Small coffee shops and kiosks need one more pair of hands at the counter: something that lifts a glass server by its handle and fills a row of paper cups while staff take orders beside it. They want a collaborative arm with a gripper, ordered ready-made from a catalogue. The same arm must also carry heavier tools later. It stands on the counter without a fence, gets splashed and wiped daily, and works over open food. A technician must be able to change a failed joint on site.

The control cabinet exists already. It gives 48 V through a slow 10 A fuse, and 24 V, 3 A and RS-485 for the gripper. No mains may enter the arm.

The maker is a precision machining and assembly works. Its hobbing machine cannot cut throated worm wheels.

| Need | Target or limit |
|---|---|
| Made per year | 3,000 |
| Load at the tool face, besides the gripper | 5 kg, out to 850 mm from the base axis |
| Speed of each joint | 180°/s |
| Base and wrist | one full turn each way |
| Repeatability | ±0.5 mm |
| Server to pour from | 0.55 kg full; 10.2 mm bar handle, 79 mm from the server's axis |
| Other things to grip | 25 mm round handles; bodies up to 75 mm wide |
| Power lost | tool face sinks 20 mm at most |
| Mass with gripper and mount | 25 kg |
| Footprint, cable hole apart | 250 mm circle |
| Protection | IP54 |
| Contact with people | limits of ISO/TS 15066 |
| Tool face | ISO 9409-1-50-4-M6 |
| Foot, to suit existing pedestals | four M8 on a 132 mm circle, two 8 mm dowels 120 mm apart |

## Design

**What the stretched arm asks of its joints**

The 5 kg load rules the arm, and the server rules the gripper. Pouring means tipping the server at any place over the counter, so a four-axis arm with an upright tool axis is out. Five axes can tip it but cannot also choose the side from which the handle is taken. I take six: base, shoulder, elbow and three wrist axes.

The upper arm is 425 mm and the forearm 392.25 mm. At 850 mm from the base axis, with the tool face down, the wrist can still stand 328 mm above the shoulder axis, which leaves the tool face about 347 mm over the counter. Fully stretched, the tool face is up to 0.94 m ahead of the shoulder. The load alone gives 5 × 9.81 × 0.94 = 46 N m there. With the arm's own weight and the gripper I estimate 111 N m, or about 103 N m at 850 mm. Wrist 1 needs an estimated 9.3 N m.

One joint size throughout would be simplest. But a large joint weighs an estimated 2.5 kg more than a small one, and three of those at the wrist add 3 × 2.5 × 9.81 × 0.85 = 63 N m to the shoulder, which then needs over 170 N m. The elbow cannot be small either: load and gripper, about 6 kg at 0.52 m, give 31 N m, over a small joint's 28. So there are three large joints, 116 mm across, and three small ones, 75 mm across, built alike.

**One joint, twice in size**

A planetary reducer with 5 arcminutes of play would let the tool face wander 1.2 mm at 850 mm. I buy strain wave units with a crossed roller bearing built in. With the flexspline held, the ratio is 101 to 1, so 180°/s is 3,030 rpm at the motor.

| | Large | Small |
|---|---|---|
| Worst need, estimated | 111 N m | 9.3 N m |
| Motor peak × 101 × 0.72 | 2.1 → 153 N m | 0.42 → 30.5 N m |
| Gear: rated / average of a duty / peak | 67 / 108 / 150 N m | 7.8 / 11 / 28 N m |
| Motor speed | 3,100 rpm | 3,500 rpm |

The motors can overload the gears, so the boards' limits must drop from 16.5 and 4 A to 16.2 and 3.6 A.

The motors are frameless, on hollow 42CrMo4 shafts. Wires looped outside every joint would snag on staff and cups, and slip rings wear, so the harness runs through a tube inside each shaft. The tube turns with the output. Each lead is gripped at the tube's foot and tied at the cover plate, and twists only between the two. A 500-line disc reads the motor, and a 17-bit magnet ring on the tube gives the output angle. One step of the ring is 0.04 mm at 850 mm.

For loss of power I weigh a disc brake against a pin that springs into a six-armed star. The disc brake holds at once, but its magnet would take the room round the shaft where board and encoder go. The star may turn 60° before it catches, which is 0.6° at the output. Added over shoulder, elbow and wrist 1 that is 0.0104 × (943 + 518 + 125) = 16.5 mm. The star sits between bronze washers and slips at 1.6 N m in a large joint, about 160 N m at the output, so a hard catch does not load the gear without limit.

Housings and elbow are A356 castings from metal dies with cores: 9,000 housings of each size a year pay for dies. Bores, faces and threads are machined afterwards. Lids are moulded in PC-ABS on a rim that slopes 19°, with a foam gasket behind a lip. Shafts, flanges and tubes are turned; brake stars, retainers and cover plates are stamped.

**Links that come apart at the counter**

A joint must come off without opening its gear. Hexagon screws stand in one half of a coupling, and their heads pass through keyholes in the other. After a twist of 11° (large) or 15° (small) they are tightened through the gap. A PTFE ring and a rubber ring close the gap. The upper tube's ends have plain holes instead, since its screws are reached from outside.

The tubes are 6061-T6. Welding would soften them and pull the axes out of parallel, so I bond their ends over 20 mm and clock each with a pin. The upper tube is 86 mm outside with an 8 mm wall. Even 111 N m along its whole length bends it only enough to lower the tool face by about 0.2 mm. The elbow steps the forearm back beside the upper arm, leaving 41 mm between the tubes.

The foot carries the given pattern. For counters there is a 225 mm plate, 12 mm thick, with six M6 threads on a 190 mm circle. At 150 N m the most loaded screw sees about 2 × 150 / (6 × 0.095) = 530 N.

**A gripper without a worm wheel**

A worm between two wheels would drive both fingers and lock, but the wheels need a throat that the works cannot cut. A Tr 8 × 1.5 lead screw does the same. Its bronze nut carries two racks, which turn two steel sectors of 22.5 mm pitch radius. That is 94 to 1 from motor to finger. At one third efficiency the screw locks itself, so the server stays gripped without power. The motor's full 0.42 N m would give 0.42 × 94 / 3 = 13 N m, too much for a trapped finger, so the gripper's board holds it at 0.12 N m. That gives 0.12 × 94 / 3 = 3.8 N m, shared by two fingers of 58 mm: about 32 N on each pad.

Linkages keep the pads parallel. The opening is 85.7 mm. Grooves in the pads key the server's bar, since 0.55 kg at 79 mm tries to turn it with 0.43 N m. A vee in each jaw takes the 25 mm handles. The gear room is closed and holds food-grade grease.

The arm's tool board gives 24 V at only 0.6 A, too little for this motor. The gripper therefore gets the cabinet's 24 V by its own cable, strapped outside the arm.

**Building and servicing it**

Each joint is built from both ends: stator, shaft and end shield from the lid side, gear and output flange from below, then brake, board, encoders and cover plate. The tubes are bonded in parallel. The arm is coupled from the base outward, the plugs are pushed in and the lids closed. The gripper goes on last, and its cable is strapped to the tubes. For service, a lid gives access to the plugs and, under the cover plate, to the board; with its leads unplugged and untied, some under a neighbour's lid, undoing its two couplings frees a whole joint. The change is to be tried on site.

**Check against the brief**

- 5 kg at 850 mm: not shown. The estimated 103 N m is under the gear's 150 peak, but only 5 % under its 108 average and over its rated 67, so long loaded work at full reach costs gear life. The motor's lasting 1.4 N m gives 1.4 × 101 × 0.72 = 102 N m, just too little. The duty's average torque and heat must be worked out, and may call for a larger joint. Wrist 1 is likewise over its rated 7.8. Between the pads, further out, the wrists allow only about 3 kg.
- 180°/s: missed in service, where the speed cap below leaves it at most to wrist 3. The joints themselves can reach it without load, with 2 % to spare in the large ones; to be tested with the full load. Raising that load at full speed and full stretch would take 111 × 3.14 / 0.72 = 484 W at the motor's shaft, so over 10 A with the motor's losses, which the slow fuse bears only briefly. Under the cap the stretched shoulder turns at 0.25 / 0.94 = 0.27 rad/s, and the lift takes 111 × 0.27 / 0.72 = 42 W. The need stays open: it takes sensors that see people and a stronger supply, or the buyer's word on a lower speed, which isn't in yet.
- Full turn each way: met by the wires inside, where a turn takes (2π × 1.5)² / (2 × 110) = 0.4 mm of 2 mm slack, but their twisting life is to be tested; missed with the gripper's outer cable on. Its loops suit pouring moves, and the controller's joint limits are set to them. There are no hard stops, and the magnet ring can't tell one turn from the next, so the controller must keep count through a power cut, or the wires may be overwound. At 1,250 rpm the capped gripper motor takes 0.12 × 131 = 16 W, or about 20 W with its losses and board. A 24 V, 1 A converter on the tool board must feed the gripper through the arm instead, and the socket must carry its RS-485 too; the converter's heat has to be worked out.
- Repeatability: to be tested.
- Server, 25 mm handles, 75 mm bodies: all fit the 85.7 mm opening; the hold on them with the motor capped, as below, is to be tested.
- Sinking: missed. With the arm at rest the stars' pitch gives 16.5 mm, and the shoulder's star then slips up to 943 × 0.0104 × 111 / (160 − 111) = 22 mm, or half that with gear friction. What the pin's rise time and a loss of power in motion add is to be tested. The large stars need more arms and a higher slip torque, to be worked out with what the gear bears, since 160 N m already passes its 150 peak.
- Mass: met, 20.7 of 25 kg. Footprint: met, 225 of 250 mm.
- IP54: to be tested on the arm; missed on the gripper, which is IP40 and must not even be splashed. Seals must close its motor case and the cranks' openings.
- Open food: not shown. Only the gripper's grease is food-grade; the joints' must be too, and the fabric straps must go.
- Contact limits: to be tested, under two caps. At full speed and stretch 5 kg at 2.95 m/s would carry 22 J, and a chest may take 1.6 J. Nothing tells the arm where people are, so the controller holds every point of arm and load under 0.25 m/s in every move. Even if the load and all 18 kg that move went at that speed, they would carry 23 × 0.25² / 2 = 0.7 J. A hand may take only 0.49 J, so a lower cap must be worked out for places where one can be trapped. What the geared rotors add, and the force on a trapped hand, are to be tested, since contact is sensed from motor current alone. In the gripper a trapped finger may take 140 N, but a gripper finger that is stopped alone gets the whole torque, and at 0.42 N m would press with 13 / 0.058 = 224 N. Hence the motor's cap of 0.12 N m. A screw that locks itself is at most half efficient, and the lever of wide open fingers is 44 mm, so the cap allows 0.12 × 94 / 2 / 0.044 = 128 N. What the rotor's momentum adds is to be tested.
- Tool face and foot: met, with M6 on 50 mm, M8 on 132 mm and dowels 120 mm apart. Supply: the lift's 42 W is far under the fuse's 480 W, but the other joints and the motors' and boards' losses are still to be added. No mains enters the arm.
- The small torsion spring in each finger is highly stressed when the fingertip curls; its endurance is to be tested.

**A late catch and a wet gripper**

The model that follows doesn't have the new stars, the gripper's seals or its new supply. All three hold up its release, as do the joints' grease and the open load and speed.

design.py (build123d, millimetres) builds the pieces and their assembly, and ends with product, the parts list, where each made piece names the folder of its shop programs. Its other words: bodies: what moves as one, the first standing still; joins: how the copies of a body hold; joints: a tree, each at 0 in the pose drawn; stops: copies that meet at the end of a range; loops: pins that close a linkage; couples: gears, screws, belts and cables; followers: pushed along until they touch; springs: their two ends; cables: drawn only; order: each copy with the way it comes from, and how far; show: about six seconds of the product at work; stands: false if it is held, hung or bolted down; mounted: what a wall, door or bench holds; beside: lies by the product; yearly: how many are made in a year; spec: the ratings, loads, sizes and flows of such a product; drives: what moves each axis; tools: tool points with their payload. Part 1 of 4:

FILE: design.py
"""Six-axis collaborative arm, 5 kg at 850 mm, with a two-finger gripper that pours coffee."""

import math
from types import SimpleNamespace as Sizes

from build123d import *


# ---------------------------------------------------------------- the arm
SHOULDER_HEIGHT, UPPER_ARM, FOREARM, WRIST_OFFSET, FLANGE_REACH = 89.2, 425, 392.25, 109.15, 82.3
POSE = Sizes(foot=80, base=135, shoulder=-12, elbow=-75, wrist1=8, wrist2=-90, wrist3=0)

# A joint's origin is where its axis, z, crosses the axis of its side port, x. The lid is at +z, the output at -z.
LARGE = Sizes(
    name="Large", r=58, out=68, side=67.85, disc=3, gap=4.5, blend=30,  # outside of the housing and of its coupling
    rim=42, slope=19, top=68.5, tip=4, crown=600, edge=12, lid_wall=2.4, lip=4.8,  # lid seat and lid
    m=4, bolt_r=50, bolts=[a for a in range(30, 360, 30) if a != 180], bolt_l=12,  # coupling screws
    keyhole=9.5, twist=11, spigot=44, plug_l=20, grease_r=29, dish_r=23, dish=4, hub=8,  # output flange
    wall=3.5, port_t=11, seat=-26, web=-21, floor=-13, rib=9,  # inside of the housing
    gear_r=55, gear_bolt_r=51, gear_bolts=12, gear_grip=23, gear_bolt_l=30, brim=3,  # size 25 gear unit
    ring_r=42.5, ring_bolt_r=38.5, ring_bolt_l=14, ring_t=10.5, pitch_r=31.5, face_seal_r=34,  # its circular spline
    stator_r=42.5, stack=(-10, 3), coil=5.5, air_r=31.5, rotor_bore=15, sleeve=4,  # motor
    journal=12.5, bearing_r=18.5, bearing_w=7, race=1.9, bearing_z=-24, boss=4,  # 6805 bearings
    cam_bore=12, neck=11, groove=10.5, clip=1.2, bore=8.5, tube_r=7.5, seal_r=14, seal_w=4,  # shaft
    shield_r=53, shield_bolt_r=50, star_r=31.5, washer_r=17.5, code_r=25, head_angle=270,  # shield, brake and encoder
    cones=3, cone_d=34.6, cone_bore=22.4, cone_t=0.5, cone_free=0.7, cone_rise=0.25,  # disc springs: 340 N, so the brake slips at 1.6 N m
    post_r=49, posts=(45, 135, 225, 315),  # the lid's screws
    top_post=12, plug_x=38, plug_pitch=12, wire_x=50.5, wire=2, core=2, amps=16.5,  # under the lid; cores of 1 mm2
    rated=67, peak=150)  # N m; rated holds at 2000 rpm, and the gear bears 108 as the average of a duty
SMALL = Sizes(
    name="Small", r=37.5, out=49.5, side=45.15, disc=2.5, gap=3.5, blend=20,
    rim=27, slope=19, top=59, tip=2, crown=250, edge=9, lid_wall=2, lip=4.4,
    m=3, bolt_r=30.5, bolts=[22.5 + 45 * k for k in range(8)], bolt_l=8,
    keyhole=7.5, twist=15, spigot=26, plug_l=16, grease_r=16, dish_r=11, dish=3, hub=6,
    wall=3, port_t=8.5, seat=-20, web=-16.5, floor=-9, rib=7,
    gear_r=35, gear_bolt_r=32, gear_bolts=8, gear_grip=16, gear_bolt_l=22, brim=2.5,  # size 14 gear unit
    ring_r=25, ring_bolt_r=22, ring_bolt_l=10, ring_t=7, pitch_r=17.7, face_seal_r=19,
    stator_r=25, stack=(-9, 5), coil=4, air_r=17.5, rotor_bore=10, sleeve=3,
    journal=8.5, bearing_r=13, bearing_w=5, race=1.45, bearing_z=-18.5, boss=2.5,  # 6803 bearings
    cam_bore=8, neck=7, groove=6.7, clip=1, bore=5.5, tube_r=5, seal_r=10, seal_w=3,
    shield_r=33.5, shield_bolt_r=30.5, star_r=21, washer_r=12, code_r=15, head_angle=240,
    cones=1, cone_d=23.7, cone_bore=14.3, cone_t=0.4, cone_free=0.5, cone_rise=0.2,  # 75 N and 0.23 N m
    post_r=30, posts=(60, 180, 300),
    top_post=6, plug_x=23, plug_pitch=9, wire_x=31.5, wire=1.3, core=1.6, amps=4,  # cores of 0.75 mm2
    rated=7.8, peak=28)  # and 11 as the average
for j in (LARGE, SMALL):
    j.end = j.disc + j.gap - j.out  # the housing's lower edge
    j.ring_z = j.hub - j.out  # the circular spline's face
    j.nose = j.ring_z - j.seal_w + 0.5  # the motor shaft's lower end
    j.pin_r = j.star_r  # the brake pin's axis: its head meets the arms on their flanks
    j.solenoid_r = j.star_r + 2  # the plunger passes the arms' tips, and pushes on the pin's head
    j.cone_h = j.cones * j.cone_t + j.cone_rise  # the nested disc springs as fitted
    j.o_ring_r = j.gear_bolt_r - j.m / 2 - 2.5

PITCH = {2: 0.4, 2.5: 0.45, 3: 0.5, 4: 0.7, 5: 0.8, 6: 1, 8: 1.25, 12: 1.5}
CLEAR = {2: 2.4, 2.5: 2.9, 3: 3.4, 4: 4.5, 6: 6.6, 8: 8.5}
CAP_HEAD = {2: (3.8, 1.5), 2.5: (4.5, 2), 3: (5.5, 2.5), 4: (7, 3), 6: (10, 5), 8: (13, 6)}  # diameter, key
HEX_HEAD = {3: (5.5, 2, 7, 0.5), 4: (7, 2.8, 9, 0.8)}  # flats, height, washer, its thickness
LEAD, SLIP, BOND, TIGHT = 0.5, 0.015, 0.04, 0.01  # lead-in; radial play of a pilot and of a glued seat; radial press
DRIVE_TIGHT, BUSH_TIGHT, KNURL, KNURL_L = 0.018, 0.015, 0.04, 6  # radial press of a wave generator and of a bush; how far a pin's knurl stands up, and its length
DOWEL_UNDER = 0.02  # a pressed dowel's hole is reamed under size
FOOT_SLOT, TOOL_SLOT, PALM_SLOT = (8, 2), (6, 1), (3, 0.4)  # a dowel that only clocks, and its radial room in its slot
SOFT_TIGHT, RUBBER_PRESS, BARB = 0.15, 0.3, 0.3  # a soft plug, and a seal's lip or a rubber band, against what they grip
SPIGOT_L, SPIGOT_PLAY, PLUG_Z, PLUG_FACE, PLUG_SINK = 6, 0.06, 3, 6.5, 0.3  # every coupling's pilot, and its radial grease plug
PLUG_WASHER = (5.6, 0.5)  # captive under the plug's head
RING_SINK, RING_WALL = 1.9, 1.55  # the slide ring under each rubber ring; it closes on the coupling's washers
RING_PROUD, RING_GROOVE = 0.3, 0.2  # the rubber ring's two beads, and the groove between them
RING_WEB, RING_FOOT, LIP_T, LIP_REACH, LIP_FLAT = 1, 1.1, 0.9, 1.5, 0.25  # its section, with the lip's reach under the housing
PILOT_H, PILOT_T, GREASE_D = 2, 1.5, 2.5  # output flange
O_CORD, O_GROOVE_W, O_GROOVE_H = 1, 1.5, 0.75

# Under the lid both sizes share these heights and directions.
REGISTER_Z, SHIELD_Z, SHIELD_TOP, PRELOAD_T, SHIELD_LIP = 10, 11.5, 16, 0.6, 1.2
# The wave generator thrusts both ways, at peak with 120 N in a large joint and 40 N in a small one. So a large joint's upper bearing is clamped
# in the end shield, and its wave washer lies under the lower one; a small joint's lies over the upper one, and presses harder than the thrust.
LARGE.bearing_floor, LARGE.bearing_roof, LARGE.preload = LARGE.bearing_z - PRELOAD_T, REGISTER_Z + LARGE.bearing_w, "0.3 thick, free height 2, four waves, 50 N"
SMALL.bearing_floor, SMALL.bearing_roof, SMALL.preload = SMALL.bearing_z, REGISTER_Z + SMALL.bearing_w + PRELOAD_T, "0.35 thick, free height 1.5, three waves, 57 N"
RETAINER_BORE, RETAINER_R, RETAINER_T, RETAINER_SCREW_R, RETAINER_NIP = 17.3, 28.5, 1.5, 24.5, 0.15  # the bearing stands proud by the nip
RETAINER_ANGLES, JOURNAL_GROOVE, CLIP_PLAY = (30, 150, 270), 11.95, 0.1  # the groove takes a DIN 471 25 x 1.2
RIB_ANGLES, SHIELD_THREAD, STUD_ROOM = (30, 120, 240, 330), 7, (4, 1.5)
BRAKE_ANGLE, READER_ANGLE, MAGNET_ANGLE = 95, 150, 180
BRAKE_Z, FRICTION_T, STAR_T, STAR_ARMS, STAR_ARM_W, STAR_RIM, FLAT_DEPTH = 22, 0.5, 2, 6, 4, 2, 0.8
FLAT_Z, CLIP_Z = BRAKE_Z - 0.3, BRAKE_Z + 2 * FRICTION_T + STAR_T
SPRING_PRESS = 0.2  # a spring washer is drawn so far into what it presses
PIN_D, PIN_PLAY, PIN_HEAD, PIN_HEAD_T, PIN_FOOT, PIN_STROKE = 4, 0.02, 9, 2.5, 9.5, 2.5  # brake pin
GUIDE_D, GUIDE_L, GUIDE_Z, SOLENOID_OHMS = 7, 8, 11, 48  # its hardened bush DIN 179, and its solenoid
SOLENOID_FOOT_R, SOLENOID_LIFT = 3, 0.5  # a shoulder holds the solenoid's steel can off the board's pads and vias
BOARD_POST, PLATE_POST, POST_STUD, POST_THREAD, BOARD_T, COVER_T, EAR_R = 12, 15, 5, 5, 1.6, 1.5, 3.5
BOARD_Z = SHIELD_TOP + BOARD_POST
BOARD_TOP = BOARD_Z + BOARD_T
COVER_Z = BOARD_TOP + PLATE_POST
HUB_Z, HUB_H, HUB_WALL, CODE_T, SHAFT_TOP, TUBE_TOP = 30.3, 5.5, 4, 0.6, 37, 48
MAGNET_FOOT, MAGNET_Z, MAGNET_H, MAGNET_HUB, MAGNET_RIM = 37.5, 41, 2.4, 3, 5  # magnet ring
MAGNET_SCREW_Z = (MAGNET_FOOT + MAGNET_Z) / 2
TUBE_PLAY, LINER_T, LINER_L = 0.01, 0.7, 4  # the wire tube is ground so far under its radius; its grommets
LARGE.steady = Sizes(name="F6702", journal=LARGE.tube_r, bearing_r=10.5, bearing_w=4, race=1, flange=0.8)  # the wire tube's bearing
SMALL.steady = Sizes(name="F6700", journal=SMALL.tube_r, bearing_r=7.5, bearing_w=4, race=0.8, flange=0.8)
HEAD_H, HEAD_SCREWS, HEAD_BACK, HEAD_PINS, READER_SCREWS, READER_PEGS, PEG_D = 12, 21, 9.5, 2, 9, 4, 1.5
READER_GAP, READER_SOCKET = 9, 20  # from the wire tube
GASKET_T, GASKET_W, GASKET_GAP = 4, 3, 2.7
LID_FLANK, LID_LAP, LID_PLAY, LID_LIP, LID_BLEND, POCKET_W, DRAFT = 2.5, 1, 0.4, 1.6, 1, 7.5, 1.5  # the lid's lip laps over the housing as its pilot
BLISTER_ANGLE, BLISTER_W, BLISTER_TOP, BLISTER_H, LID_RIB_R = 145, 18, 42, 0.7, 4  # on a small lid's flank
GRIP_L, TIE_REACH, TIE_W, TIE_T, TIE_HOLE, TIE_FOOT, TIE_POCKET, TIE_Z = 8, 8, 2.5, 0.8, 3.2, 5, 6, 14  # the harness's grips and ties

# Board connectors: pin is a contact's diameter; body is depth, width, and height with the plug
BUS_PLUG = Sizes(name="Bus", poles=2, pitch=2.54, pin=0.8, body=(4, 5, 13), rating="3 A", colour="green")
LARGE.power = Sizes(name="Large power", poles=2, pitch=5, pin=2, body=(5.2, 10.2, 17), rating="15 A, 30 A peak", colour="white")
LARGE.motor = Sizes(name="Large motor", poles=3, pitch=3.5, pin=2, body=(5.2, 11.8, 17), rating="15 A, 30 A peak", colour="ivory")
SMALL.power = Sizes(name="Small power", poles=2, pitch=3.96, pin=1.4, body=(6, 8, 13), rating="10 A", colour="white")
SMALL.motor = Sizes(name="Small motor", poles=3, pitch=2.54, pin=0.8, body=(6, 8, 13), rating="4 A", colour="ivory")
HEAD_PLUG = Sizes(name="Encoder socket", poles=5, pitch=2, pin=0.5, body=(2.4, 10.4, 4.3), rating="1 A", colour="black")
READER_PLUG = Sizes(name="Reader connector", poles=5, pitch=1.5, pin=0.5, body=(3.5, 9, 5.5), rating="1 A", colour="white")
TOOL_PLUG = Sizes(name="Tool connector", poles=8, pitch=1.5, pin=0.5, body=(3.5, 13.5, 5.5), rating="1 A", colour="white")
INLET_PLUG = Sizes(name="Inlet connector", poles=4, pitch=2, pin=0.7, body=(6.5, 11, 2), rating="6.5 A", colour="black")
PHASE_PLUG = Sizes(name="Phase connector", poles=3, pitch=2, pin=0.7, body=(6.5, 9, 2), rating="6.5 A", colour="black")
HOLE_OVER = 0.2  # a plated hole is so much wider than its pin

PLATE_D, PLATE_T, PLATE_FIX_R, PLATE_THREAD = 225, 12, 95, 7  # its six fixing threads are in the underside
FOOT_D, FOOT_T, FOOT_BOLT_R, FOOT_CONE, FOOT_POCKET, FOOT_DOWEL_DEPTH = 149, 10, 66, 14.5, 15, 9
EARTH_ANGLE, EARTH_THREAD = 270, 6  # an M4 in the foot's rim
GLAND_Z, GLAND_X, GLAND_FACE, GLAND_THREAD = 9, 57, 22, 9  # M12 x 1.5; the spot face leaves room for a socket
GLAND_FLATS, GLAND_H, GLAND_STUD, BASE_CABLE_D = 14, 19, 6, 6.5
BASE_H = SHOULDER_HEIGHT - LARGE.out
UPPER_R, UPPER_BORE, UPPER_SEAT, UPPER_FLANGE_T = 43, 35, 39.5, 3.5  # bores
FORE_BORE, FORE_SEAT, FORE_COLLAR, FORE_FLANGE_BORE, LAP = 34.5, 35, 10, 19, 20  # bores and glued lap
ELBOW_REACH, ELBOW_WAIST, ELBOW_WALL, ELBOW_BORE = 62, 51, 4, 31  # wall and bore
LOCK_PIN_D, LOCK_PIN_L, LOCK_PIN_Z = 3, 6, 6
LOCK_HOLE = LOCK_PIN_D - DOWEL_UNDER
ELBOW_DROP = LARGE.side + SMALL.out + SMALL.side - WRIST_OFFSET
UPPER_L = UPPER_ARM - 2 * (LARGE.side + UPPER_FLANGE_T)
FORE_L = FOREARM - ELBOW_REACH - SMALL.side - FORE_COLLAR
TOOL_L = FLANGE_REACH - SMALL.out
TOOL_BOSS_R, TOOL_BOSS_H, TOOL_RECESS_R, TOOL_BOLT_R, TOOL_THREAD = 31.5, 6.5, 15.75, 25, 9.2  # ISO 9409-1-50-4-M6
TOOL_SOCKET_Z, TOOL_SOCKET_FACE, TOOL_SINK = 13.5, 11, 7
TOOL_SEAM, SEAM_DEPTH = 7.5, 0.3  # a 90 degree vee round the tool flange
TOOL_ROOM_R, TOOL_LEDGE, TOOL_SCREW_R, TOOL_FLOOR, TOOL_BOARD_THREAD = 24, 18, 20.5, 3, 5.5
TOOL_RELIEF_R, TOOL_RELIEF, TOOL_SEAT_W = 22.5, 1, 7  # the ledge is sunk under the tool board's vias and tracks
TOOL_INLET_AT, TOOL_PLUG_AT = (-11, 0), (13, 0)
STRAP_W, STRAP_T, CABLE_D, BUS_WIRE, UPPER_CABLE_ANGLE, FORE_CABLE_ANGLE, GROMMET_AT = 20, 1.5, 5, 1, 65, 135, (-10, -195)
UPPER_STRAPS, FORE_STRAPS, COUPLER_Z = (66, 209), (175, 210), 148

# ---------------------------------------------------------------- the gripper: z leaves the tool face, the fingers open along x
SKIRT, COUPLING_T, GRIP_CABLE_Z, GRIP_CABLE_ANGLE, SLEEVE_D = 6, 11, 5.2, 180, 7
SKIRT_BORE_R = TOOL_BOSS_R + 0.04  # 63 E8, over the 63 h8 boss of ISO 9409-1-50-4-M6
COUPLING_FLOOR, COUPLING_WEB, COUPLING_ROOM_R, COUPLING_RELIEF, COUPLING_SLOT_DEPTH = 4.5, 1.2, 18, 0.5, 4.5
CASE_TOP, LAMP_Z, LAMP_ANGLE, LAMP_D = 43, 15, 90, 3
CASE_ROOF, CASE_SCREW, CASE_THREAD, CASE_SINK = 3.5, (16, 27), 7.2, 8
GRIP = Sizes(stator_r=25, stack=(20.5, 34.5), coil=4, air_r=17.5, rotor_bore=13, wire=1.3, amps=5.5,  # motor
             journal=5, bearing_r=9.5, bearing_w=7, race=1.4, boss=2.5, lip=1)  # 3800 double-row bearing
GRIP.bearing_z = CASE_TOP - GRIP.bearing_w
GRIP_BOARD_TOP, GRIP_BOARD_SCREW, GRIP_BOARD_THREAD, EAR_SLOT = 14.5, 29.5, 5.5, 8
GRIP_INLET_AT, GRIP_PHASES_AT, LEAD_NOTCH_X = (2, -11), (8.5, 10.5), 15  # on the gripper's board

MODULE, SECTOR_TEETH, SECTOR_SPAN, SECTOR_W, BACKLASH = 1.25, 36, (135, 195), 10, 0.08  # the span is measured from the crank's arm
TAIL_L, TAIL_PIN_X, TAIL_PIN_D = 15, 11, 4  # the sector's tail, pinned in the crank
TAIL_HOLE = TAIL_PIN_D + 2 * SLIP  # the bush centres the sector; the pin is tight only in the crank's cheeks
SCREW_D, SCREW_PITCH, SCREW_FOOT, SCREW_TOP, COLLAR_R, COLLAR_T = 8, 1.5, 17, 84, 6.3, 2  # Tr 8 x 1.5
ROTOR_NUT_Z, SCREW_SHOULDER, RELIEF_R, RELIEFS, SENSOR_MAGNET = 21.5, 24.5, 3.05, (2, 2.6), (4, 2)
RACK_TEETH, RACK_L, RIB_W, RIB_H, RIB_PLAY = 5, 19, 6, 2, 0.06  # the nut, and the ribs that guide it in the palm

PALM_X, PALM_T, PALM_TOP, PALM_FOOT_X, PALM_TOP_X, PALM_SIDE, COVER_SCREW = 38, 30, 87, 34, 18, (60, 70), (31, 48)
ROOM_FLOOR, ROOM_TOP, ROOM_X, LIP_ANGLES, LIP_GAP = 46, 85, (19, 17.5), (252, 110), 0.2  # the palm's closed gear room
PALM_SCREW, PALM_SCREW_Z, PALM_THREAD, PALM_DOWEL, PALM_DOWEL_DEPTH, COVER_THREAD = (27, 11), 26.5, 6.5, (3, 8), 4.5, 9
CRANK_AT, INNER_AT = (30.6, 66), (13.2, 72)
CRANK_L, OUTER_L, LINK_R, EYE_R = 32, 48, 6, 5.5
INNER_L, HUB_R = math.hypot(CRANK_L, OUTER_L), PALM_X - CRANK_AT[0]
HORN_FOOT, HORN_L, HORN_ANGLE = 6, 20, 35  # the crank's horn, on which the slanted floor of the outer link's fork stops
TONGUE, FORK, LINK_W, YOKE_W, YOKE_DEPTH, YOKE_TAPER, KNUCKLE_DEPTH = 14, 14.2, 27, 39, 19, (22, 32), 14
PIVOT_D, BUSH_D, SHORT_BUSH, STUB_L = 5, 7, 4, 12
FINGER_ANGLE, FINGER_OPEN, FINGER_SHUT = 92.5, 49, 96  # the inner link's direction as drawn, 85 mm open, and with the pads pressed together
CURL, CURL_FROM = 20, -28  # the outer link's swing that curls the fingertip round a large thing, and the crank's angle there
CRANK_ANGLE = FINGER_ANGLE - math.degrees(math.atan2(OUTER_L, CRANK_L))
STROKE = [FINGER_OPEN - FINGER_ANGLE, FINGER_SHUT - FINGER_ANGLE]
SECTOR_R = MODULE * SECTOR_TEETH / 2
RACK_X, RACK_PITCH, RACK_RATIO = CRANK_AT[0] - SECTOR_R, math.pi * MODULE, math.radians(SECTOR_R)  # the nut sinks so far for each degree of closing
RACK_Z = CRANK_AT[1] - RACK_RATIO * (CRANK_ANGLE + sum(SECTOR_SPAN) / 2 - 180)
COIL_R, COIL_WIRE, COIL_W, SPRING_LEGS, SPRING_FLOOR, LEG_HOLE = 3.6, 0.7, 4, (17, 10), 6, (1.5, 4.5)  # finger spring
BLADE, BLADE_L, BLADE_ROOT, JAW_SCREWS = (-0.7, 8.8), 34, 4, (14, 28)  # from the fingertip's inner pivot
JAW_W, JAW_FACE, JAW_BACK, JAW_ROOT, CLAW, CLAW_X, JAW_L, PAD_X = 22, -5.7, 2.8, 8, (50, 61, 73), 15, 89, -3.7  # the pad stands 2.5 before the shank
PAD_T, PAD_L, PAD_FLOOR, PAD_GROOVE_R = 4.5, 13, 2.3, 5  # the groove takes the server's handle
HANDLE_D, HANDLE_SPAN, SERVER_DROP, SERVER_TILT = 10.2, 56, 79, 5
CUP_AT, CUP_STEP, CUP_H, CUP_R = (237, -535), (83, 4), 62, (23, 29)

UP, DOWN = (Align.CENTER, Align.CENTER, Align.MIN), (Align.CENTER, Align.CENTER, Align.MAX)


# ---------------------------------------------------------------- features
def polar(r, angle):
    return r * math.cos(math.radians(angle)), r * math.sin(math.radians(angle))


def swung(point, angle):
    return tuple((Rot(Z=angle) * Pos(*point)).position)[:2]


def circle_of(r, angles):
    return [polar(r, a) for a in angles]


def spaced(count):
    """Even angles that leave the x axis free."""
    return [(k + 0.5) * 360 / count for k in range(count)]


def corners(x, y):
    return [(x, y), (-x, y), (-x, -y), (x, -y)]


def chamfered(points):
    """An outline in which each corner (r, z, c) is broken by c."""
    out = []
    for before, p, after in zip(points[-1:] + points[:-1], points, points[1:] + points[:1]):
        if len(p) == 2:
            out.append(p)
            continue
        for q in (before, after):
            share = p[2] / math.dist(p[:2], q[:2])
            out.append((p[0] + (q[0] - p[0]) * share, p[1] + (q[1] - p[1]) * share))
    return out


def outline(points, plane=Plane.XZ):
    with BuildSketch(plane) as sketch:
        with BuildLine():
            Polyline(chamfered(points), close=True)
        make_face()
    return sketch.sketch


def facing(at, way):
    """A place on a face that looks along way."""
    return Plane(at, z_dir=way).location


def disc(r, z0, z1, mode=Mode.ADD):
    with Locations((0, 0, z0)):
        Cylinder(r, z1 - z0, align=UP, mode=mode)


def drilled(d, depth):
    Cylinder(d / 2, depth, align=DOWN, mode=Mode.SUBTRACT)


def tap_drill(m, depth):
    """Diameter and depth of the core hole under a thread."""
    return m - PITCH[m], depth + 2 * PITCH[m]


def tapped(m, depth):
    drilled(m, depth)
    drilled(*tap_drill(m, depth))


def reamed(d, depth):
    drilled(d, depth)
    drilled(d - 0.2, depth + 1)


def dowel_slot(d, room, at):
    """The outline of a radial slot, whose flanks clock a piece that a first dowel or a pilot has centred."""
    with BuildSketch() as sketch:
        with Locations(at):
            SlotCenterToCenter(room, d + 2 * SLIP, rotation=math.degrees(math.atan2(at[1], at[0])))
    return sketch.sketch


def on_top(points, z):
    return Locations(*[(x, y, z) for x, y in points])


def from_below(points, z):
    return Locations(*[facing((x, y, z), (0, 0, -1)) for x, y in points])


def turned(points):
    with BuildPart() as part:
        revolve(outline(points), Axis.Z)
    return part.part


def band(r0, r1, z0, z1):
    return [(r0, z0), (r1, z0), (r1, z1), (r0, z1)]


def ring(r0, r1, z0, z1):
    return turned(band(r0, r1, z0, z1))


def port(j):
    """A housing's side face: z looks out of it, x toward the lid."""
    return Plane((j.side, 0, 0), (0, 0, 1), (1, 0, 0)).location


def lid_seat(j, up=0):
    """The housing's slanted rim, or a plane so far over it, with its origin on the joint's axis."""
    return Plane((0, 0, j.rim + up / math.cos(math.radians(j.slope)))).rotated((0, -j.slope, 0))


def coupling_thread(j):
    return j.bolt_l - j.disc + 1


def socket(j, at=Location()):
    """The receiving half of a coupling: pilot bore, threads, and the grease plug's hole and spot face."""
    mouth = [(0, 0), (j.spigot + LEAD, 0), (j.spigot, -LEAD), (j.spigot, -SPIGOT_L - 0.5), (0, -SPIGOT_L - 0.5)]
    add(at * turned(mouth), mode=Mode.SUBTRACT)
    with Locations(at):
        with on_top(circle_of(j.bolt_r, j.bolts), 0):
            tapped(j.m, coupling_thread(j))
        with Locations(facing((j.r - PLUG_SINK, 0, -PLUG_Z), (1, 0, 0))):
            drilled(CLEAR[3], j.r - j.spigot + 1)
            disc(PLUG_FACE / 2, 0, 4, Mode.SUBTRACT)


def keyholes(j):
    with BuildSketch() as sketch:
        for a in j.bolts:
            with BuildLine(mode=Mode.PRIVATE):
                path = CenterArc((0, 0), j.bolt_r, a, j.twist)
            SlotArc(path, CLEAR[j.m])
        with Locations(*circle_of(j.bolt_r, [a + j.twist for a in j.bolts])):
            Circle(j.keyhole / 2)
    return sketch.sketch


def plug_thread(j):
    return j.plug_l - PLUG_WASHER[1] - (j.r - PLUG_SINK - j.spigot) + 1.2


def plug_hole(j):
    return Locations(facing((j.spigot, 0, -PLUG_Z), (1, 0, 0)))


# ---------------------------------------------------------------- made pieces of a joint
def half_ellipse(centre, tip, r):
    """Poles of a half ellipse from y = r to -r; its centre and tip are (x, z)."""
    x, z = 2 * tip[0] - centre[0], 2 * tip[1] - centre[1]
    return [(centre[0], r, centre[1]), (x, r, z), (x, -r, z), (centre[0], -r, centre[1])]


def quarter_turn(rows):
    """The face that sweeps the first half ellipse into the third, round the corner that the second marks."""
    return Face.make_bezier_surface(rows, [[w * v for v in (1, 1 / 3, 1 / 3, 1)] for w in (1, math.sqrt(0.5), 1)])


def tee(r, side, neck, low, high, blend, far=90):
    """A barrel along z and a branch along x, both of radius r, flowing into each other.
    The blend ends at neck on the branch, at -low and high on the barrel, and blend from the middle on the flanks."""
    def arc(x0, z0, x, z):
        return Edge.make_three_point_arc((x0, r, z0), (x, 0, z), (x0, -r, z0))

    faces = [Face.extrude(arc(0, -far, -r, -far), (0, 0, 2 * far)), Face(Wire([arc(side, 0, side, z) for z in (r, -r)]))]
    for way, z1 in ((1, high), (-1, low)):
        rows = [half_ellipse((0, way * blend), (r, way * z1), r), half_ellipse((0, 0), (r, way * r), r), half_ellipse((blend, 0), (neck, way * r), r)]
        barrel = Face.extrude(arc(0, 0, r, 0), (0, 0, way * far)).split(Plane((0, 0, way * blend), z_dir=(blend - z1, 0, way * r)), Keep.ALL)
        branch = Face.extrude(arc(0, 0, 0, way * r), (side, 0, 0)).split(Plane((blend, 0, 0), z_dir=(r, 0, way * (blend - neck))), Keep.ALL)
        y, k = way * r, blend * (1 - math.sqrt(0.5))
        flank = [Edge.make_three_point_arc((0, y, s * blend), (k, y, s * k), (blend, y, 0)) for s in (1, -1)]
        faces += [quarter_turn(rows), max(barrel, key=lambda f: way * f.center().Z), max(branch, key=lambda f: f.center().X),
                  Face(Wire([arc(0, way * far, x, way * far) for x in (r, -r)])), Face(Wire([Edge.make_line((0, y, -blend), (0, y, blend)), *flank]))]
    return Solid(Shell(faces))


def housing_skin(j, stock=0):
    with BuildPart() as skin:
        add(tee(j.r, j.side + stock, j.side - 4, -j.end - 0.3, j.r + 1.2, j.blend))
        split(bisect_by=Plane.XY.offset(j.end - stock))
        split(bisect_by=lid_seat(j, stock), keep=Keep.BOTTOM)
    return skin.part


def ribs(j):
    """They tie the stator sleeve to the wall, and take the end shield's screws."""
    sleeve = j.stator_r + j.sleeve
    with BuildSketch() as sketch:
        for a in RIB_ANGLES:
            with Locations(Rot(Z=a) * Pos((sleeve + j.r) / 2 - 1, 0)):
                Rectangle(j.r - sleeve, j.rib)
    return sketch.sketch


def housing_room(j):
    """The cored room round the stator sleeve, open to the lid and to the side port."""
    r, sleeve = j.r - j.wall, j.stator_r + j.sleeve
    with BuildPart() as room:
        add(tee(r, j.side - j.port_t, j.side - j.port_t - 0.3, r + 3, r + 2, j.blend))
        with Locations(facing((0, 0, 0), (1, 0, 0))):
            disc(j.spigot - 1.5, j.r / 2, j.side + 15)
        inside = [(0, -100), (j.r, -100), (j.r, j.floor + 1.8), (r + 0.6, j.floor + 1.8), (r - 1.2, j.floor), (sleeve, j.floor, 1.5), (sleeve, SHIELD_Z),
                  (j.stator_r - 1.3, SHIELD_Z), (j.stator_r - 1.3, j.web, 1.5), (j.bearing_r + j.boss + 2, j.web, 1.2),
                  (j.bearing_r + j.boss, j.bearing_z + j.bearing_w), (0, j.bearing_z + j.bearing_w)]
        revolve(outline(inside, Plane.YZ), Axis.Z, mode=Mode.SUBTRACT)
        extrude(Pos(Z=j.floor - 1) * ribs(j), SHIELD_Z - j.floor + 1, mode=Mode.SUBTRACT)
    return room.part


def housing_bores(j):
    top = j.bearing_z + j.bearing_w
    return [(0, j.end), (j.gear_r + LEAD, j.end), (j.gear_r, j.end + LEAD), (j.gear_r, j.seat), (j.bearing_r - 1.5, j.seat), (j.bearing_r - 1.5, j.bearing_floor),
            (j.bearing_r, j.bearing_floor), (j.bearing_r, top - LEAD), (j.bearing_r + 2 * LEAD, top + LEAD), (j.bearing_r + 2 * LEAD, j.stack[0]),
            (j.stator_r, j.stack[0]), (j.stator_r, SHIELD_Z - 0.3), (j.stator_r + 0.6, SHIELD_Z + 0.3), (0, SHIELD_Z + 0.3)]


def o_groove(r, z):
    return outline(band(r - O_GROOVE_W / 2, r + O_GROOVE_W / 2, z, z + O_GROOVE_H))


def gear_thread(j):
    return j.gear_bolt_l - j.gear_grip + 1.2


def housing(j):
    with BuildPart() as part:
        add(housing_skin(j))
        add(housing_room(j), mode=Mode.SUBTRACT)
        revolve(outline(housing_bores(j)), Axis.Z, mode=Mode.SUBTRACT)
        revolve(o_groove(j.o_ring_r, j.seat), Axis.Z, mode=Mode.SUBTRACT)
        with from_below(circle_of(j.gear_bolt_r, spaced(j.gear_bolts)), j.seat):
            tapped(j.m, gear_thread(j))
        with on_top(circle_of(j.shield_bolt_r, RIB_ANGLES), SHIELD_Z):
            tapped(3, SHIELD_THREAD)
        if j is SMALL:  # room for the studs of the encoder head's posts
            with on_top(head_screws(j), SHIELD_Z):
                drilled(*STUD_ROOM)
        socket(j, port(j))
    return part.part


def post_top(j):
    return COVER_Z + COVER_T + j.top_post


def lid_step(j, r, up, blend=0):
    """A drafted drum that ends so far over the rim. At the rim it has the radius r all round the joint's axis."""
    lean = math.tan(math.radians(1))
    with BuildPart() as drum:
        with Locations((r * math.tan(math.radians(j.slope)) * lean, 0)):
            Cone(r + j.rim * lean, r + (j.rim - 90) * lean, 90, align=UP)
        split(bisect_by=lid_seat(j, up), keep=Keep.BOTTOM)
        if blend:
            fillet(drum.faces().sort_by(Axis.Z)[-1].edges(), blend)
    return drum.part


def lid_dome(j, flank, crown):
    """A drafted drum under a tipped crown, each so far inside the lid's skin."""
    lean = math.tan(math.radians(DRAFT))
    r = j.r + 0.2 + j.rim * lean - flank
    with BuildPart() as dome:
        Cone(r, r - 90 * lean, 90, align=UP)
        with Locations(Pos(Z=j.top) * Rot(Y=-j.tip) * Pos(Z=-j.crown) * Rot(Y=90)):
            Sphere(j.crown - crown, mode=Mode.INTERSECT)
        fillet(dome.edges().filter_by(lambda e: e.bounding_box().min.Z > j.rim), j.edge - max(flank, 0))
    return dome.part


def lid_blisters(j):
    """A low panel on the flank, and a rib under the lowest screw. Both are solid, so the gasket's land runs on under them."""
    with BuildPart() as blisters:
        with BuildSketch():
            with Locations(Rot(Z=BLISTER_ANGLE) * Pos(j.r, 0)):
                Rectangle(10, BLISTER_W)
        extrude(amount=BLISTER_TOP, taper=1)
        with Locations((-j.r, 0)):
            Cone(LID_RIB_R, LID_RIB_R / 2, j.top - j.edge, align=UP)
        add(lid_dome(j, -BLISTER_H, j.lid_wall), mode=Mode.INTERSECT)
    return blisters.part


def lid_form(j, inset):
    """The lid's outside, or with inset its inside, with a pocket for each screw."""
    with BuildPart() as form:
        add(lid_dome(j, LID_FLANK * bool(inset), inset))
        if j is SMALL and not inset:
            add(lid_blisters(j))
        for a in j.posts:
            with BuildSketch(Plane.XY.offset(post_top(j) + j.lid_wall - inset)):
                with Locations(Rot(Z=a) * Pos(j.post_r + 8, 0)):
                    SlotCenterToCenter(16, POCKET_W + 1.6 * inset)
            extrude(amount=16, taper=-3, mode=Mode.SUBTRACT)
        add(lid_step(j, j.r + LID_PLAY, GASKET_GAP) if inset else lid_step(j, j.r + LID_LIP, j.lip, LID_BLEND))  # the gasket's rebate, or the lip round it
    return form.part


def lid(j):
    with BuildPart() as part:
        add(lid_form(j, 0))
        add(lid_form(j, j.lid_wall), mode=Mode.SUBTRACT)
        split(bisect_by=lid_seat(j, -LID_LAP))
        with on_top(circle_of(j.post_r, j.posts), post_top(j) + j.lid_wall):
            drilled(CLEAR[3], j.lid_wall)
    return part.part


def gasket(j):
    """Closed-cell EPDM foam, self-adhesive on one side. It is stuck into the lid's rebate."""
    with BuildPart() as part:
        with BuildSketch():
            for inset, mode in ((0, Mode.ADD), (GASKET_W, Mode.SUBTRACT)):
                Ellipse(j.r / math.cos(math.radians(j.slope)) - inset, j.r + LID_PLAY - inset, mode=mode)
        extrude(amount=GASKET_T)
    return part.part


def output_flange_profile(j):
    floor, pilot = j.dish - SPIGOT_L, j.ring_r + PILOT_T
    return [(j.tube_r - 1, floor, 0.4), (j.dish_r - 2, floor), (j.dish_r, -SPIGOT_L), (j.spigot - SPIGOT_PLAY, -SPIGOT_L, 0.3), (j.spigot - SPIGOT_PLAY, 0), (j.r, 0, 0.3),
            (j.r, j.disc, 0.3), (pilot, j.disc), (pilot, j.hub + PILOT_H), (j.ring_r, j.hub + PILOT_H, 0.3), (j.ring_r, j.hub), (j.seal_r, j.hub, LEAD),
            (j.seal_r, j.hub - j.seal_w), (j.tube_r + SLIP, j.hub - j.seal_w, 0.3), (j.tube_r + SLIP, floor + 1), (j.tube_r - 1, floor + 1)]


def output_flange(j):
    with BuildPart() as part:
        revolve(outline(output_flange_profile(j)), Axis.Z)
        revolve(o_groove(j.face_seal_r, j.hub - O_GROOVE_H), Axis.Z, mode=Mode.SUBTRACT)
        extrude(keyholes(j), j.disc, mode=Mode.SUBTRACT)
        with from_below(circle_of(j.ring_bolt_r, spaced(j.gear_bolts)), -SPIGOT_L):
            drilled(CLEAR[j.m], SPIGOT_L + j.hub)
            drilled(CAP_HEAD[j.m][0] + 0.5, SPIGOT_L)
        with plug_hole(j):  # the grease way, from the plug to the gear's teeth
            tapped(3, plug_thread(j))
            drilled(GREASE_D, j.spigot - j.grease_r + 2)
        with on_top([(j.grease_r, 0)], j.hub):
            drilled(GREASE_D - 0.5, j.hub + PLUG_Z)
    return part.part


def motor_shaft_profile(j):
    collar, abut, above = j.rotor_bore + 1.5, j.journal + 1, j.bearing_z + j.bearing_w
    cam, rotor, journal = j.ring_z + 1, j.rotor_bore - BOND, j.journal + TIGHT / 2
    return [(j.bore, j.nose), (j.neck, j.nose, LEAD), (j.neck, cam), (j.cam_bore + DRIVE_TIGHT, cam, 0.3), (j.cam_bore + DRIVE_TIGHT, cam + j.ring_t - 1),
            (journal, cam + j.ring_t - 1, 0.2), (journal, above), (abut, above), (abut, above + 1), (collar, above + 1), (collar, j.stack[0] - 2),
            (rotor, j.stack[0] - 2), (rotor, j.stack[1] + 2, 0.2), (abut, j.stack[1] + 2), (abut, REGISTER_Z), (journal, REGISTER_Z), (journal, BRAKE_Z - j.cone_h, 0.3),
            (j.neck - SLIP, BRAKE_Z - j.cone_h), (j.neck - SLIP, CLIP_Z - CLIP_PLAY), (j.groove, CLIP_Z - CLIP_PLAY), (j.groove, CLIP_Z + j.clip), (j.neck - SLIP, CLIP_Z + j.clip),
            (j.neck - SLIP, HUB_Z), (j.neck - 0.5 - SLIP, HUB_Z), (j.neck - 0.5 - SLIP, SHAFT_TOP, 0.3), (j.bore, SHAFT_TOP)]


def two_flats(j, play=0):
    """What the two flats, which drive the friction washers, take off the shaft."""
    with BuildSketch() as sketch:
        with GridLocations(1, 2 * (j.neck - FLAT_DEPTH + play + 2), 1, 2):
            Rectangle(2 * j.neck, 4)
    return sketch.sketch


def motor_shaft(j):
    with BuildPart() as part:
        revolve(outline(motor_shaft_profile(j)), Axis.Z)
        if j is LARGE:  # for the circlip over the fixed bearing
            revolve(outline(band(JOURNAL_GROOVE, j.journal + 1, j.bearing_roof, j.bearing_roof + j.clip + CLIP_PLAY)), Axis.Z, mode=Mode.SUBTRACT)
        extrude(Pos(Z=FLAT_Z) * two_flats(j), SHAFT_TOP - FLAT_Z, mode=Mode.SUBTRACT)
    return part.part


def friction_washer(j):
    with BuildPart() as part:
        with BuildSketch(mode=Mode.PRIVATE) as bore:
            Circle(j.neck + 0.1)
            add(two_flats(j, 0.1), mode=Mode.SUBTRACT)
        disc(j.washer_r, 0, FRICTION_T)
        extrude(bore.sketch, FRICTION_T, mode=Mode.SUBTRACT)
    return part.part


def head_place(j):
    return Rot(Z=j.head_angle) * Pos(j.code_r + HEAD_BACK, 0, BOARD_TOP)


def head_screws(j):
    return [swung((j.code_r + HEAD_BACK, s * HEAD_SCREWS / 2), j.head_angle) for s in (1, -1)]


def post_places(j):
    return circle_of(j.post_r, j.posts) + head_screws(j)


def wire_notch(j):
    """Where the end shield's notch for the wires begins, and its width."""
    return j.air_r + 2, 2.2 * j.plug_pitch


def end_shield_profile(j):
    lip, top, bore = j.bearing_roof, REGISTER_Z + j.bearing_w + PRELOAD_T + SHIELD_LIP, RETAINER_BORE if j is LARGE else j.bearing_r - 1.5
    recess = [(j.bearing_r, REGISTER_Z + RETAINER_NIP, 0.3), (RETAINER_R + LEAD, REGISTER_Z + RETAINER_NIP), (RETAINER_R + 2 * LEAD, REGISTER_Z)]
    return [(bore, lip), (j.bearing_r, lip), *(recess if j is LARGE else [(j.bearing_r, REGISTER_Z, 0.3)]), (j.stator_r - SLIP, REGISTER_Z, 0.3), (j.stator_r - SLIP, SHIELD_Z),
            (j.shield_r, SHIELD_Z, 0.3), (j.shield_r, SHIELD_TOP, 0.3), (j.bearing_r + j.boss, SHIELD_TOP), (j.bearing_r + j.boss, top, 0.3), (bore, top)]


def end_shield(j):
    with BuildPart() as part:
        revolve(outline(end_shield_profile(j)), Axis.Z)
        with on_top(circle_of(j.shield_bolt_r, RIB_ANGLES), SHIELD_TOP):
            Hole(CLEAR[3] / 2)
        with on_top(post_places(j), SHIELD_TOP):
            Hole(3 / 2)
        with on_top([polar(j.pin_r, BRAKE_ANGLE)], SHIELD_TOP):
            Hole((GUIDE_D - DOWEL_UNDER) / 2)
        if j is LARGE:
            with on_top(circle_of(RETAINER_SCREW_R, RETAINER_ANGLES), SHIELD_TOP):
                Hole(3 / 2)
        x, width = wire_notch(j)
        with BuildSketch(Plane.XY.offset(REGISTER_Z)):
            with Locations((x + 20, 0)):
                RectangleRounded(40, width, 4.1)
        extrude(amount=SHIELD_TOP - REGISTER_Z, mode=Mode.SUBTRACT)
    return part.part


def make_bearing_retainer():
    """It clamps the outer ring of a large joint's upper bearing in the end shield."""
    with BuildPart() as part:
        with BuildSketch():
            Circle(RETAINER_R)
            Circle(RETAINER_BORE, mode=Mode.SUBTRACT)
            with Locations(*circle_of(RETAINER_SCREW_R, RETAINER_ANGLES)):
                Circle(CLEAR[3] / 2, mode=Mode.SUBTRACT)
        extrude(amount=RETAINER_T)
    return part.part


def wire_tube_profile(j):
    foot, r = j.dish - SPIGOT_L + 1 - j.out, j.tube_r - TUBE_PLAY
    return [(j.tube_r - 1, foot), (r, foot, 0.3), (r, TUBE_TOP, 0.3), (j.tube_r - 1, TUBE_TOP)]


def brake_star(j):
    """Hardened, blackened and oiled: its friction between the bronze washers is 0.16. The long arms spring when they meet the pin."""
    with BuildPart() as part:
        with BuildSketch() as star:
            Circle(j.washer_r + STAR_RIM)
            with PolarLocations(j.star_r / 2, STAR_ARMS):
                Rectangle(j.star_r, STAR_ARM_W)
            fillet(star.vertices(), 1)
            Circle(j.neck + 0.1, mode=Mode.SUBTRACT)
        extrude(amount=STAR_T)
    return part.part


def brake_pin_profile():
    r, under = PIN_D / 2 - PIN_PLAY, BRAKE_Z - PIN_HEAD_T
    return [(0, PIN_FOOT), (r, PIN_FOOT, 0.3), (r, under, 0.4), (PIN_HEAD / 2, under), (PIN_HEAD / 2, BRAKE_Z, 0.3), (0, BRAKE_Z)]


def make_brake_pin():
    return turned(brake_pin_profile())


def encoder_hub_profile(j):
    bore, seat = j.neck - 0.5, HUB_Z + HUB_H
    return [(bore, HUB_Z, 0.3), (bore + HUB_WALL, HUB_Z), (bore + HUB_WALL, seat), (bore + 1.5 - BOND, seat), (bore + 1.5 - BOND, SHAFT_TOP, 0.3), (bore, SHAFT_TOP)]


def encoder_hub(j):
    with BuildPart() as part:
        revolve(outline(encoder_hub_profile(j)), Axis.Z)
        with Locations(facing((0.5 - j.neck - HUB_WALL, 0, HUB_Z + HUB_H / 2), (-1, 0, 0))):
            drilled(3, HUB_WALL + 1)
    return part.part


def reader_place(j):
    return Rot(Z=READER_ANGLE) * Pos(j.tube_r + READER_GAP, 0, COVER_Z)


def cover_plate(j):
    """It holds the wire tube's bearing, the wire tie and, by two pegs, the angle reader. The bearing centres it, and the slot in its first ear clocks it."""
    with BuildPart() as part:
        with BuildSketch():
            Circle(j.post_r - 1)
            for a, x in ((0, j.plug_x - 5), (j.head_angle, j.code_r + 4)):  # flats that leave the plugs and the encoder head free
                with Locations(Rot(Z=a) * Pos(x + 20, 0)):
                    Rectangle(40, 2 * j.r, mode=Mode.SUBTRACT)
            with PolarLocations(j.post_r - 10, len(j.posts), j.posts[0]):
                SlotCenterToCenter(20, 2 * EAR_R)
            with PolarLocations(j.post_r, 1, j.posts[0]):
                SlotOverall(CLEAR[3] + 0.2, 3.05, mode=Mode.SUBTRACT)
            with Locations(*circle_of(j.post_r, j.posts[1:])):
                Circle(CLEAR[3] / 2, mode=Mode.SUBTRACT)
            with Locations(polar(j.solenoid_r, BRAKE_ANGLE)):  # the brake's plunger, to be pressed by hand
                Circle(4, mode=Mode.SUBTRACT)
            with Locations(Pos(Z=-COVER_Z) * reader_place(j)):
                with GridLocations(1, READER_SCREWS, 1, 2):
                    Circle(CLEAR[2] / 2, mode=Mode.SUBTRACT)
                with GridLocations(READER_PEGS, 1, 2, 1):
                    Circle(PEG_D / 2, mode=Mode.SUBTRACT)
            with Locations((j.tube_r + TIE_REACH, 0)):
                Circle(TIE_HOLE / 2, mode=Mode.SUBTRACT)
            Circle(j.steady.bearing_r + SLIP, mode=Mode.SUBTRACT)
        extrude(amount=COVER_T)
    return part.part


def poles(kind):
    return [(0, (k - (kind.poles - 1) / 2) * kind.pitch) for k in range(kind.poles)]


def plugs(j):
    """The row of plugs on a drive board, with their places: bus and power, each through the side port and through the wire tube, and the motor."""
    bus, inlet, onward, motor = [(k - 1.5) * j.plug_pitch for k in range(4)]
    pair = [(BUS_PLUG, (j.plug_x + s * (BUS_PLUG.body[0] + 0.5) / 2, bus)) for s in (1, -1)]
    return [*pair, (j.power, (j.plug_x, inlet)), (j.power, (j.plug_x, onward)), (j.motor, (j.plug_x, motor))]


def drive_board(j):
    with BuildPart() as part:
        with BuildSketch():
            Circle(j.shield_r)
            with Locations((j.wire_x + 8, 0)):  # the wires pass this flat
                Rectangle(20, 2 * j.r, mode=Mode.SUBTRACT)
            Circle(j.neck + 1, mode=Mode.SUBTRACT)
            with Locations(*post_places(j)):
                Circle(3.2 / 2, mode=Mode.SUBTRACT)
            with Locations(polar(j.solenoid_r, BRAKE_ANGLE)):
                Circle(5.2 / 2, mode=Mode.SUBTRACT)
            for kind, at in plugs(j):
                if kind.pin > 1:
                    with Locations(at), Locations(*poles(kind)):
                        Circle((kind.pin + HOLE_OVER) / 2, mode=Mode.SUBTRACT)
        extrude(amount=BOARD_T)
    return part.part


def slide_ring_profile(j):
    return band(j.r - RING_SINK - RING_WALL, j.r - RING_SINK, j.disc, j.disc + j.gap - 0.2)


def slide_ring(j):
    with BuildPart() as part:
        revolve(outline(slide_ring_profile(j)), Axis.Z)
        with Locations((-j.r, 0, j.disc)):  # slit, so that it opens over the coupling
            Box(10, 1.5, j.gap, align=UP, mode=Mode.SUBTRACT)
    return part.part


def flat_ring_profile(j):
    """A channel, open to the inside, whose foot is stretched over the slide ring. Its upper leg is a greased lip, which swings on the web
    and wipes the housing's edge with 6 to 8 N."""
    bore, rim, edge = j.r - RING_SINK - RUBBER_PRESS, j.r + RING_PROUD, j.disc + j.gap
    web, lip, nose, tip, floor = rim - RING_WEB, j.r - LIP_REACH, edge - RUBBER_PRESS, edge + RUBBER_PRESS, j.disc + RING_FOOT
    waist = (j.disc + nose) / 2
    beads = [(rim, j.disc, RING_GROOVE), (rim, waist - RING_GROOVE), (rim - RING_GROOVE, waist), (rim, waist + RING_GROOVE), (rim, nose, RING_GROOVE)]
    return [(bore, j.disc), *beads, (lip + LIP_FLAT, tip), (lip, tip), (lip, tip - LIP_T), (web, nose - LIP_T / 2), (web, floor, RING_GROOVE), (bore, floor)]


def make_large_housing():
    return housing(LARGE)


def make_small_housing():
    return housing(SMALL)


def make_large_lid():
    return lid(LARGE)


def make_small_lid():
    return lid(SMALL)


def make_large_gasket():
    return gasket(LARGE)


def make_small_gasket():
    return gasket(SMALL)


def make_large_output_flange():
    return output_flange(LARGE)


def make_small_output_flange():
    return output_flange(SMALL)


def make_large_end_shield():
    return end_shield(LARGE)


def make_small_end_shield():
    return end_shield(SMALL)


def make_large_brake_star():
    return brake_star(LARGE)


def make_small_brake_star():
    return brake_star(SMALL)


def make_large_encoder_hub():
    return encoder_hub(LARGE)


def make_small_encoder_hub():
    return encoder_hub(SMALL)


def make_large_cover_plate():
    return cover_plate(LARGE)


def make_small_cover_plate():
    return cover_plate(SMALL)


def make_large_drive_board():
    return drive_board(LARGE)


def make_small_drive_board():
    return drive_board(SMALL)


def make_large_slide_ring():
    return slide_ring(LARGE)


def make_small_slide_ring():
    return slide_ring(SMALL)


def make_large_motor_shaft():
    return motor_shaft(LARGE)


def make_small_motor_shaft():
    return motor_shaft(SMALL)


def make_large_friction_washer():
    return friction_washer(LARGE)


def make_small_friction_washer():
    return friction_washer(SMALL)


def make_large_wire_tube():
    return turned(wire_tube_profile(LARGE))


def make_small_wire_tube():
    return turned(wire_tube_profile(SMALL))


def make_large_flat_ring():
    return turned(flat_ring_profile(LARGE))


def make_small_flat_ring():
    return turned(flat_ring_profile(SMALL))

# ---------------------------------------------------------------- bought pieces of a joint
def flexspline(j):
    """The hat: brim, diaphragm and toothed sleeve."""
    r, z = j.pitch_r - 0.2, j.seat - j.brim
    with BuildPart() as part:
        revolve(outline([(r - 0.6, j.ring_z + 1), (r, j.ring_z + 1), (r, z), (j.gear_r - SLIP, z), (j.gear_r - SLIP, j.seat, LEAD),
                         (j.o_ring_r - 1.5, j.seat), (j.o_ring_r - 1.5, z + 0.6), (r - 0.6, z + 0.6)]), Axis.Z)
        with on_top(circle_of(j.gear_bolt_r, spaced(j.gear_bolts)), j.seat):
            Hole(CLEAR[j.m] / 2)
    return part.part


def raceway(j, r, way):
    z, depth = j.seat - j.gear_grip / 2 + 0.5, j.gear_r / 16
    return [(r, z + way * depth), (r + way * depth, z), (r, z - way * depth)]


def output_bearing_outer(j):
    low, top, r = j.seat - j.gear_grip, j.seat - j.brim, j.ring_r + 0.3
    with BuildPart() as part:
        revolve(outline([(r + 2.2, low), (j.gear_r - SLIP, low, LEAD), (j.gear_r - SLIP, top), (r, top), *raceway(j, r, 1), (r, low + 3), (r + 2.2, low + 3)]), Axis.Z)
        with on_top(circle_of(j.gear_bolt_r, spaced(j.gear_bolts)), top):
            Hole(CLEAR[j.m] / 2)
    return part.part


def output_bearing_inner(j):
    low, top = j.ring_z + j.ring_t, j.seat - j.brim - 0.3
    return turned([(j.pitch_r + 1.3, low), (j.ring_r, low), *raceway(j, j.ring_r, -1), (j.ring_r, top), (j.pitch_r + 1.3, top)])


def lip_seal(r0, r1, z, width):
    return turned([(r0 + 0.6, z), (r1, z, 0.3), (r1, z + width), (r1 - 0.8, z + width), (r1 - 0.8, z + 1), (r0 + 1.2, z + 1), (r0 + 0.6, z + width - 0.3), (r0 - RUBBER_PRESS, z + width - 0.8)])


def output_seal(j):
    return lip_seal(j.ring_r, j.ring_r + 2.5, j.seat - j.gear_grip, 3)


def shaft_seal(j):
    return lip_seal(j.neck, j.seal_r + SOFT_TIGHT, j.hub - j.seal_w, j.seal_w)


def circular_spline(j):
    with BuildPart() as part:
        revolve(outline([(j.pitch_r, j.ring_z), (j.ring_r - SLIP, j.ring_z, 0.3), (j.ring_r - SLIP, j.ring_z + j.ring_t), (j.pitch_r, j.ring_z + j.ring_t)]), Axis.Z)
        with from_below(circle_of(j.ring_bolt_r, spaced(j.gear_bolts)), j.ring_z):
            drilled(j.m, 2 * j.m)
    return part.part


def wave_generator(j):
    """The cam in its thin ball bearing."""
    low, top, r = j.ring_z + 1, j.ring_z + j.ring_t, j.pitch_r - 1
    balls = [(0.75 * r, 0), (0.75 * r, 1), (r - 1, 1), (r - 1, 0)]
    return turned([(j.cam_bore, low), *[(x, low + z) for x, z in balls], (r, low), (r, top), *[(x, top - z) for x, z in balls[::-1]], (j.cam_bore, top, 0.2)])


def cord(r):
    with BuildPart() as part:
        Torus(r, O_CORD / 2)
    return part.part


def o_ring(j):
    return cord(j.o_ring_r)


def flange_o_ring(j):
    return cord(j.face_seal_r)


def stator(j):
    with BuildPart() as part:
        with BuildSketch(Plane.XY.offset(j.stack[0])):
            Circle(j.stator_r - BOND)
            Circle(j.air_r, mode=Mode.SUBTRACT)
            with PolarLocations(j.air_r, 18):
                Rectangle(2.4, 1.2, mode=Mode.SUBTRACT)
        extrude(amount=j.stack[1] - j.stack[0])
    return part.part


def windings(j):
    r0, r1 = j.air_r + 1.3, j.stator_r - 1.9
    with BuildPart() as part:
        for z, way in zip(j.stack, (-1, 1)):
            revolve(outline([(r0, z), (r1, z), (r1, z + way * j.coil, 1), (r0, z + way * j.coil, 1)]), Axis.Z)
    return part.part


def rotor(j):
    with BuildPart() as part:
        revolve(outline([(j.rotor_bore, j.stack[0] - 2, 0.3), *band(j.rotor_bore, j.air_r - 0.6, j.stack[0] - 2, j.stack[1] + 2)[1:]]), Axis.Z)
        with PolarLocations(j.air_r - 0.6, 10):  # between the magnets
            Box(4, 0.5, 80, mode=Mode.SUBTRACT)
    return part.part


def ball_row(j, r):
    return [(r, 0), (r, 0.25 * j.bearing_w), (r - 0.3 * j.race, 0.4 * j.bearing_w), (r - 0.3 * j.race, 0.6 * j.bearing_w), (r, 0.75 * j.bearing_w), (r, j.bearing_w)]


def bearing_inner(j):
    return turned([(j.journal, 0, 0.3), *ball_row(j, j.journal + j.race), (j.journal, j.bearing_w, 0.3)])


def bearing_outer(j):
    return turned([(j.bearing_r, 0, 0.3), *ball_row(j, j.journal + j.race + 0.1), (j.bearing_r, j.bearing_w, 0.3)])


def preload_washer(j):
    return ring(j.bearing_r - 2.5, j.bearing_r - 0.3, 0, PRELOAD_T + SPRING_PRESS)  # its waves are left out


def disc_spring(j):
    r0, r1, rise = j.cone_bore / 2, j.cone_d / 2, j.cone_rise + SPRING_PRESS
    return turned([(r0, 0), (r1, rise), (r1, rise + j.cone_t), (r0, j.cone_t)])


def circlip(groove, thickness):
    with BuildPart() as part:
        with BuildSketch():
            with Locations((-0.4, 0)):
                Circle(groove + 2)
            with Locations((groove + 1.7, 0)):
                RectangleRounded(4, 8, 1)
                Rectangle(8, 1.2, mode=Mode.SUBTRACT)
                with GridLocations(1, 4.6, 1, 2):
                    Circle(0.85, mode=Mode.SUBTRACT)
            Circle(groove, mode=Mode.SUBTRACT)
        extrude(amount=thickness)
    return part.part


def code_disc(j):
    return ring(j.neck + 1, j.code_r, HUB_Z + HUB_H, HUB_Z + HUB_H + CODE_T)


def magnet_ring(j):
    """Its hub has a set screw, so that the drive board and the output flange can come off."""
    rim, hub, top = j.tube_r + MAGNET_RIM, j.tube_r + MAGNET_HUB, MAGNET_Z + MAGNET_H
    with BuildPart() as part:
        revolve(outline([(j.tube_r, MAGNET_FOOT, 0.3), (hub, MAGNET_FOOT), (hub, MAGNET_Z), (rim, MAGNET_Z), (rim, top), (j.tube_r, top)], Plane.YZ), Axis.Z)
        with Locations(facing((hub, 0, MAGNET_SCREW_Z), (1, 0, 0))):
            drilled(2, MAGNET_HUB + 1)
    return part.part


def steady_outer(j):
    """The outer ring of the bearing that carries the wire tube's top, next to the magnet ring. Its flange lies under the cover plate."""
    b = j.steady
    rim = b.bearing_r + b.flange
    return turned([(rim, 0), *ball_row(b, b.journal + b.race + 0.1), (b.bearing_r, b.bearing_w, 0.3), (b.bearing_r, b.flange), (rim, b.flange)])


def wire_grommet(j):
    """In the wire tube's top, which turns round the wires."""
    seat, bore = j.tube_r - 1 + SOFT_TIGHT, j.tube_r - 1 - LINER_T
    return turned([(bore, -LINER_L), (seat, -LINER_L, 0.3), (seat, 0), (j.tube_r, 0), (j.tube_r, LINER_T), (bore, LINER_T, LEAD)])


def wire_grip(j, core):
    """A slit bush. Pressed into the wire tube's foot, it closes on the four cores, so that they turn with the output."""
    seat = j.tube_r - 1 + SOFT_TIGHT
    return turned([(core, -GRIP_L, LEAD), (seat, -GRIP_L, LEAD), (seat, 0), (j.tube_r, 0), (j.tube_r, LINER_T), (core, LINER_T, LEAD)])  # drawn shut


def arch(core):
    """The radius in which a lead bends from the wire tube over the cover plate."""
    return 3.5 * core


def tie_height(core):
    return TUBE_TOP + arch(core) - COVER_Z - COVER_T


def wire_tie(core):
    """A cable tie on a pillar, whose barb snaps through a wall as thick as a cover plate. The cores run along x."""
    r, eye = TIE_HOLE / 2 - SLIP, tie_height(core)
    with BuildPart() as part:
        revolve(outline([(0, -COVER_T - 2), (r - LEAD, -COVER_T - 2), (r + BARB, -COVER_T), (r, -COVER_T), (r, 0), (TIE_FOOT / 2, 0), (TIE_FOOT / 2, TIE_T), (0, TIE_T)]), Axis.Z)
        with BuildSketch(Plane.YZ):
            Rectangle(TIE_HOLE, eye, align=(Align.CENTER, Align.MIN))
            with Locations((0, eye)):
                Circle(core + TIE_T)
                Rectangle(core + 4, 3, align=(Align.MAX, Align.MAX))  # the strap's head
                Circle(core, mode=Mode.SUBTRACT)
        extrude(amount=TIE_W / 2, both=True)
    return part.part


def make_large_flexspline():
    return flexspline(LARGE)


def make_small_flexspline():
    return flexspline(SMALL)


def make_large_output_bearing_outer():
    return output_bearing_outer(LARGE)


def make_small_output_bearing_outer():
    return output_bearing_outer(SMALL)


def make_large_output_bearing_inner():
    return output_bearing_inner(LARGE)


def make_small_output_bearing_inner():
    return output_bearing_inner(SMALL)


def make_large_output_seal():
    return output_seal(LARGE)


def make_small_output_seal():
    return output_seal(SMALL)


def make_large_circular_spline():
    return circular_spline(LARGE)


def make_small_circular_spline():
    return circular_spline(SMALL)
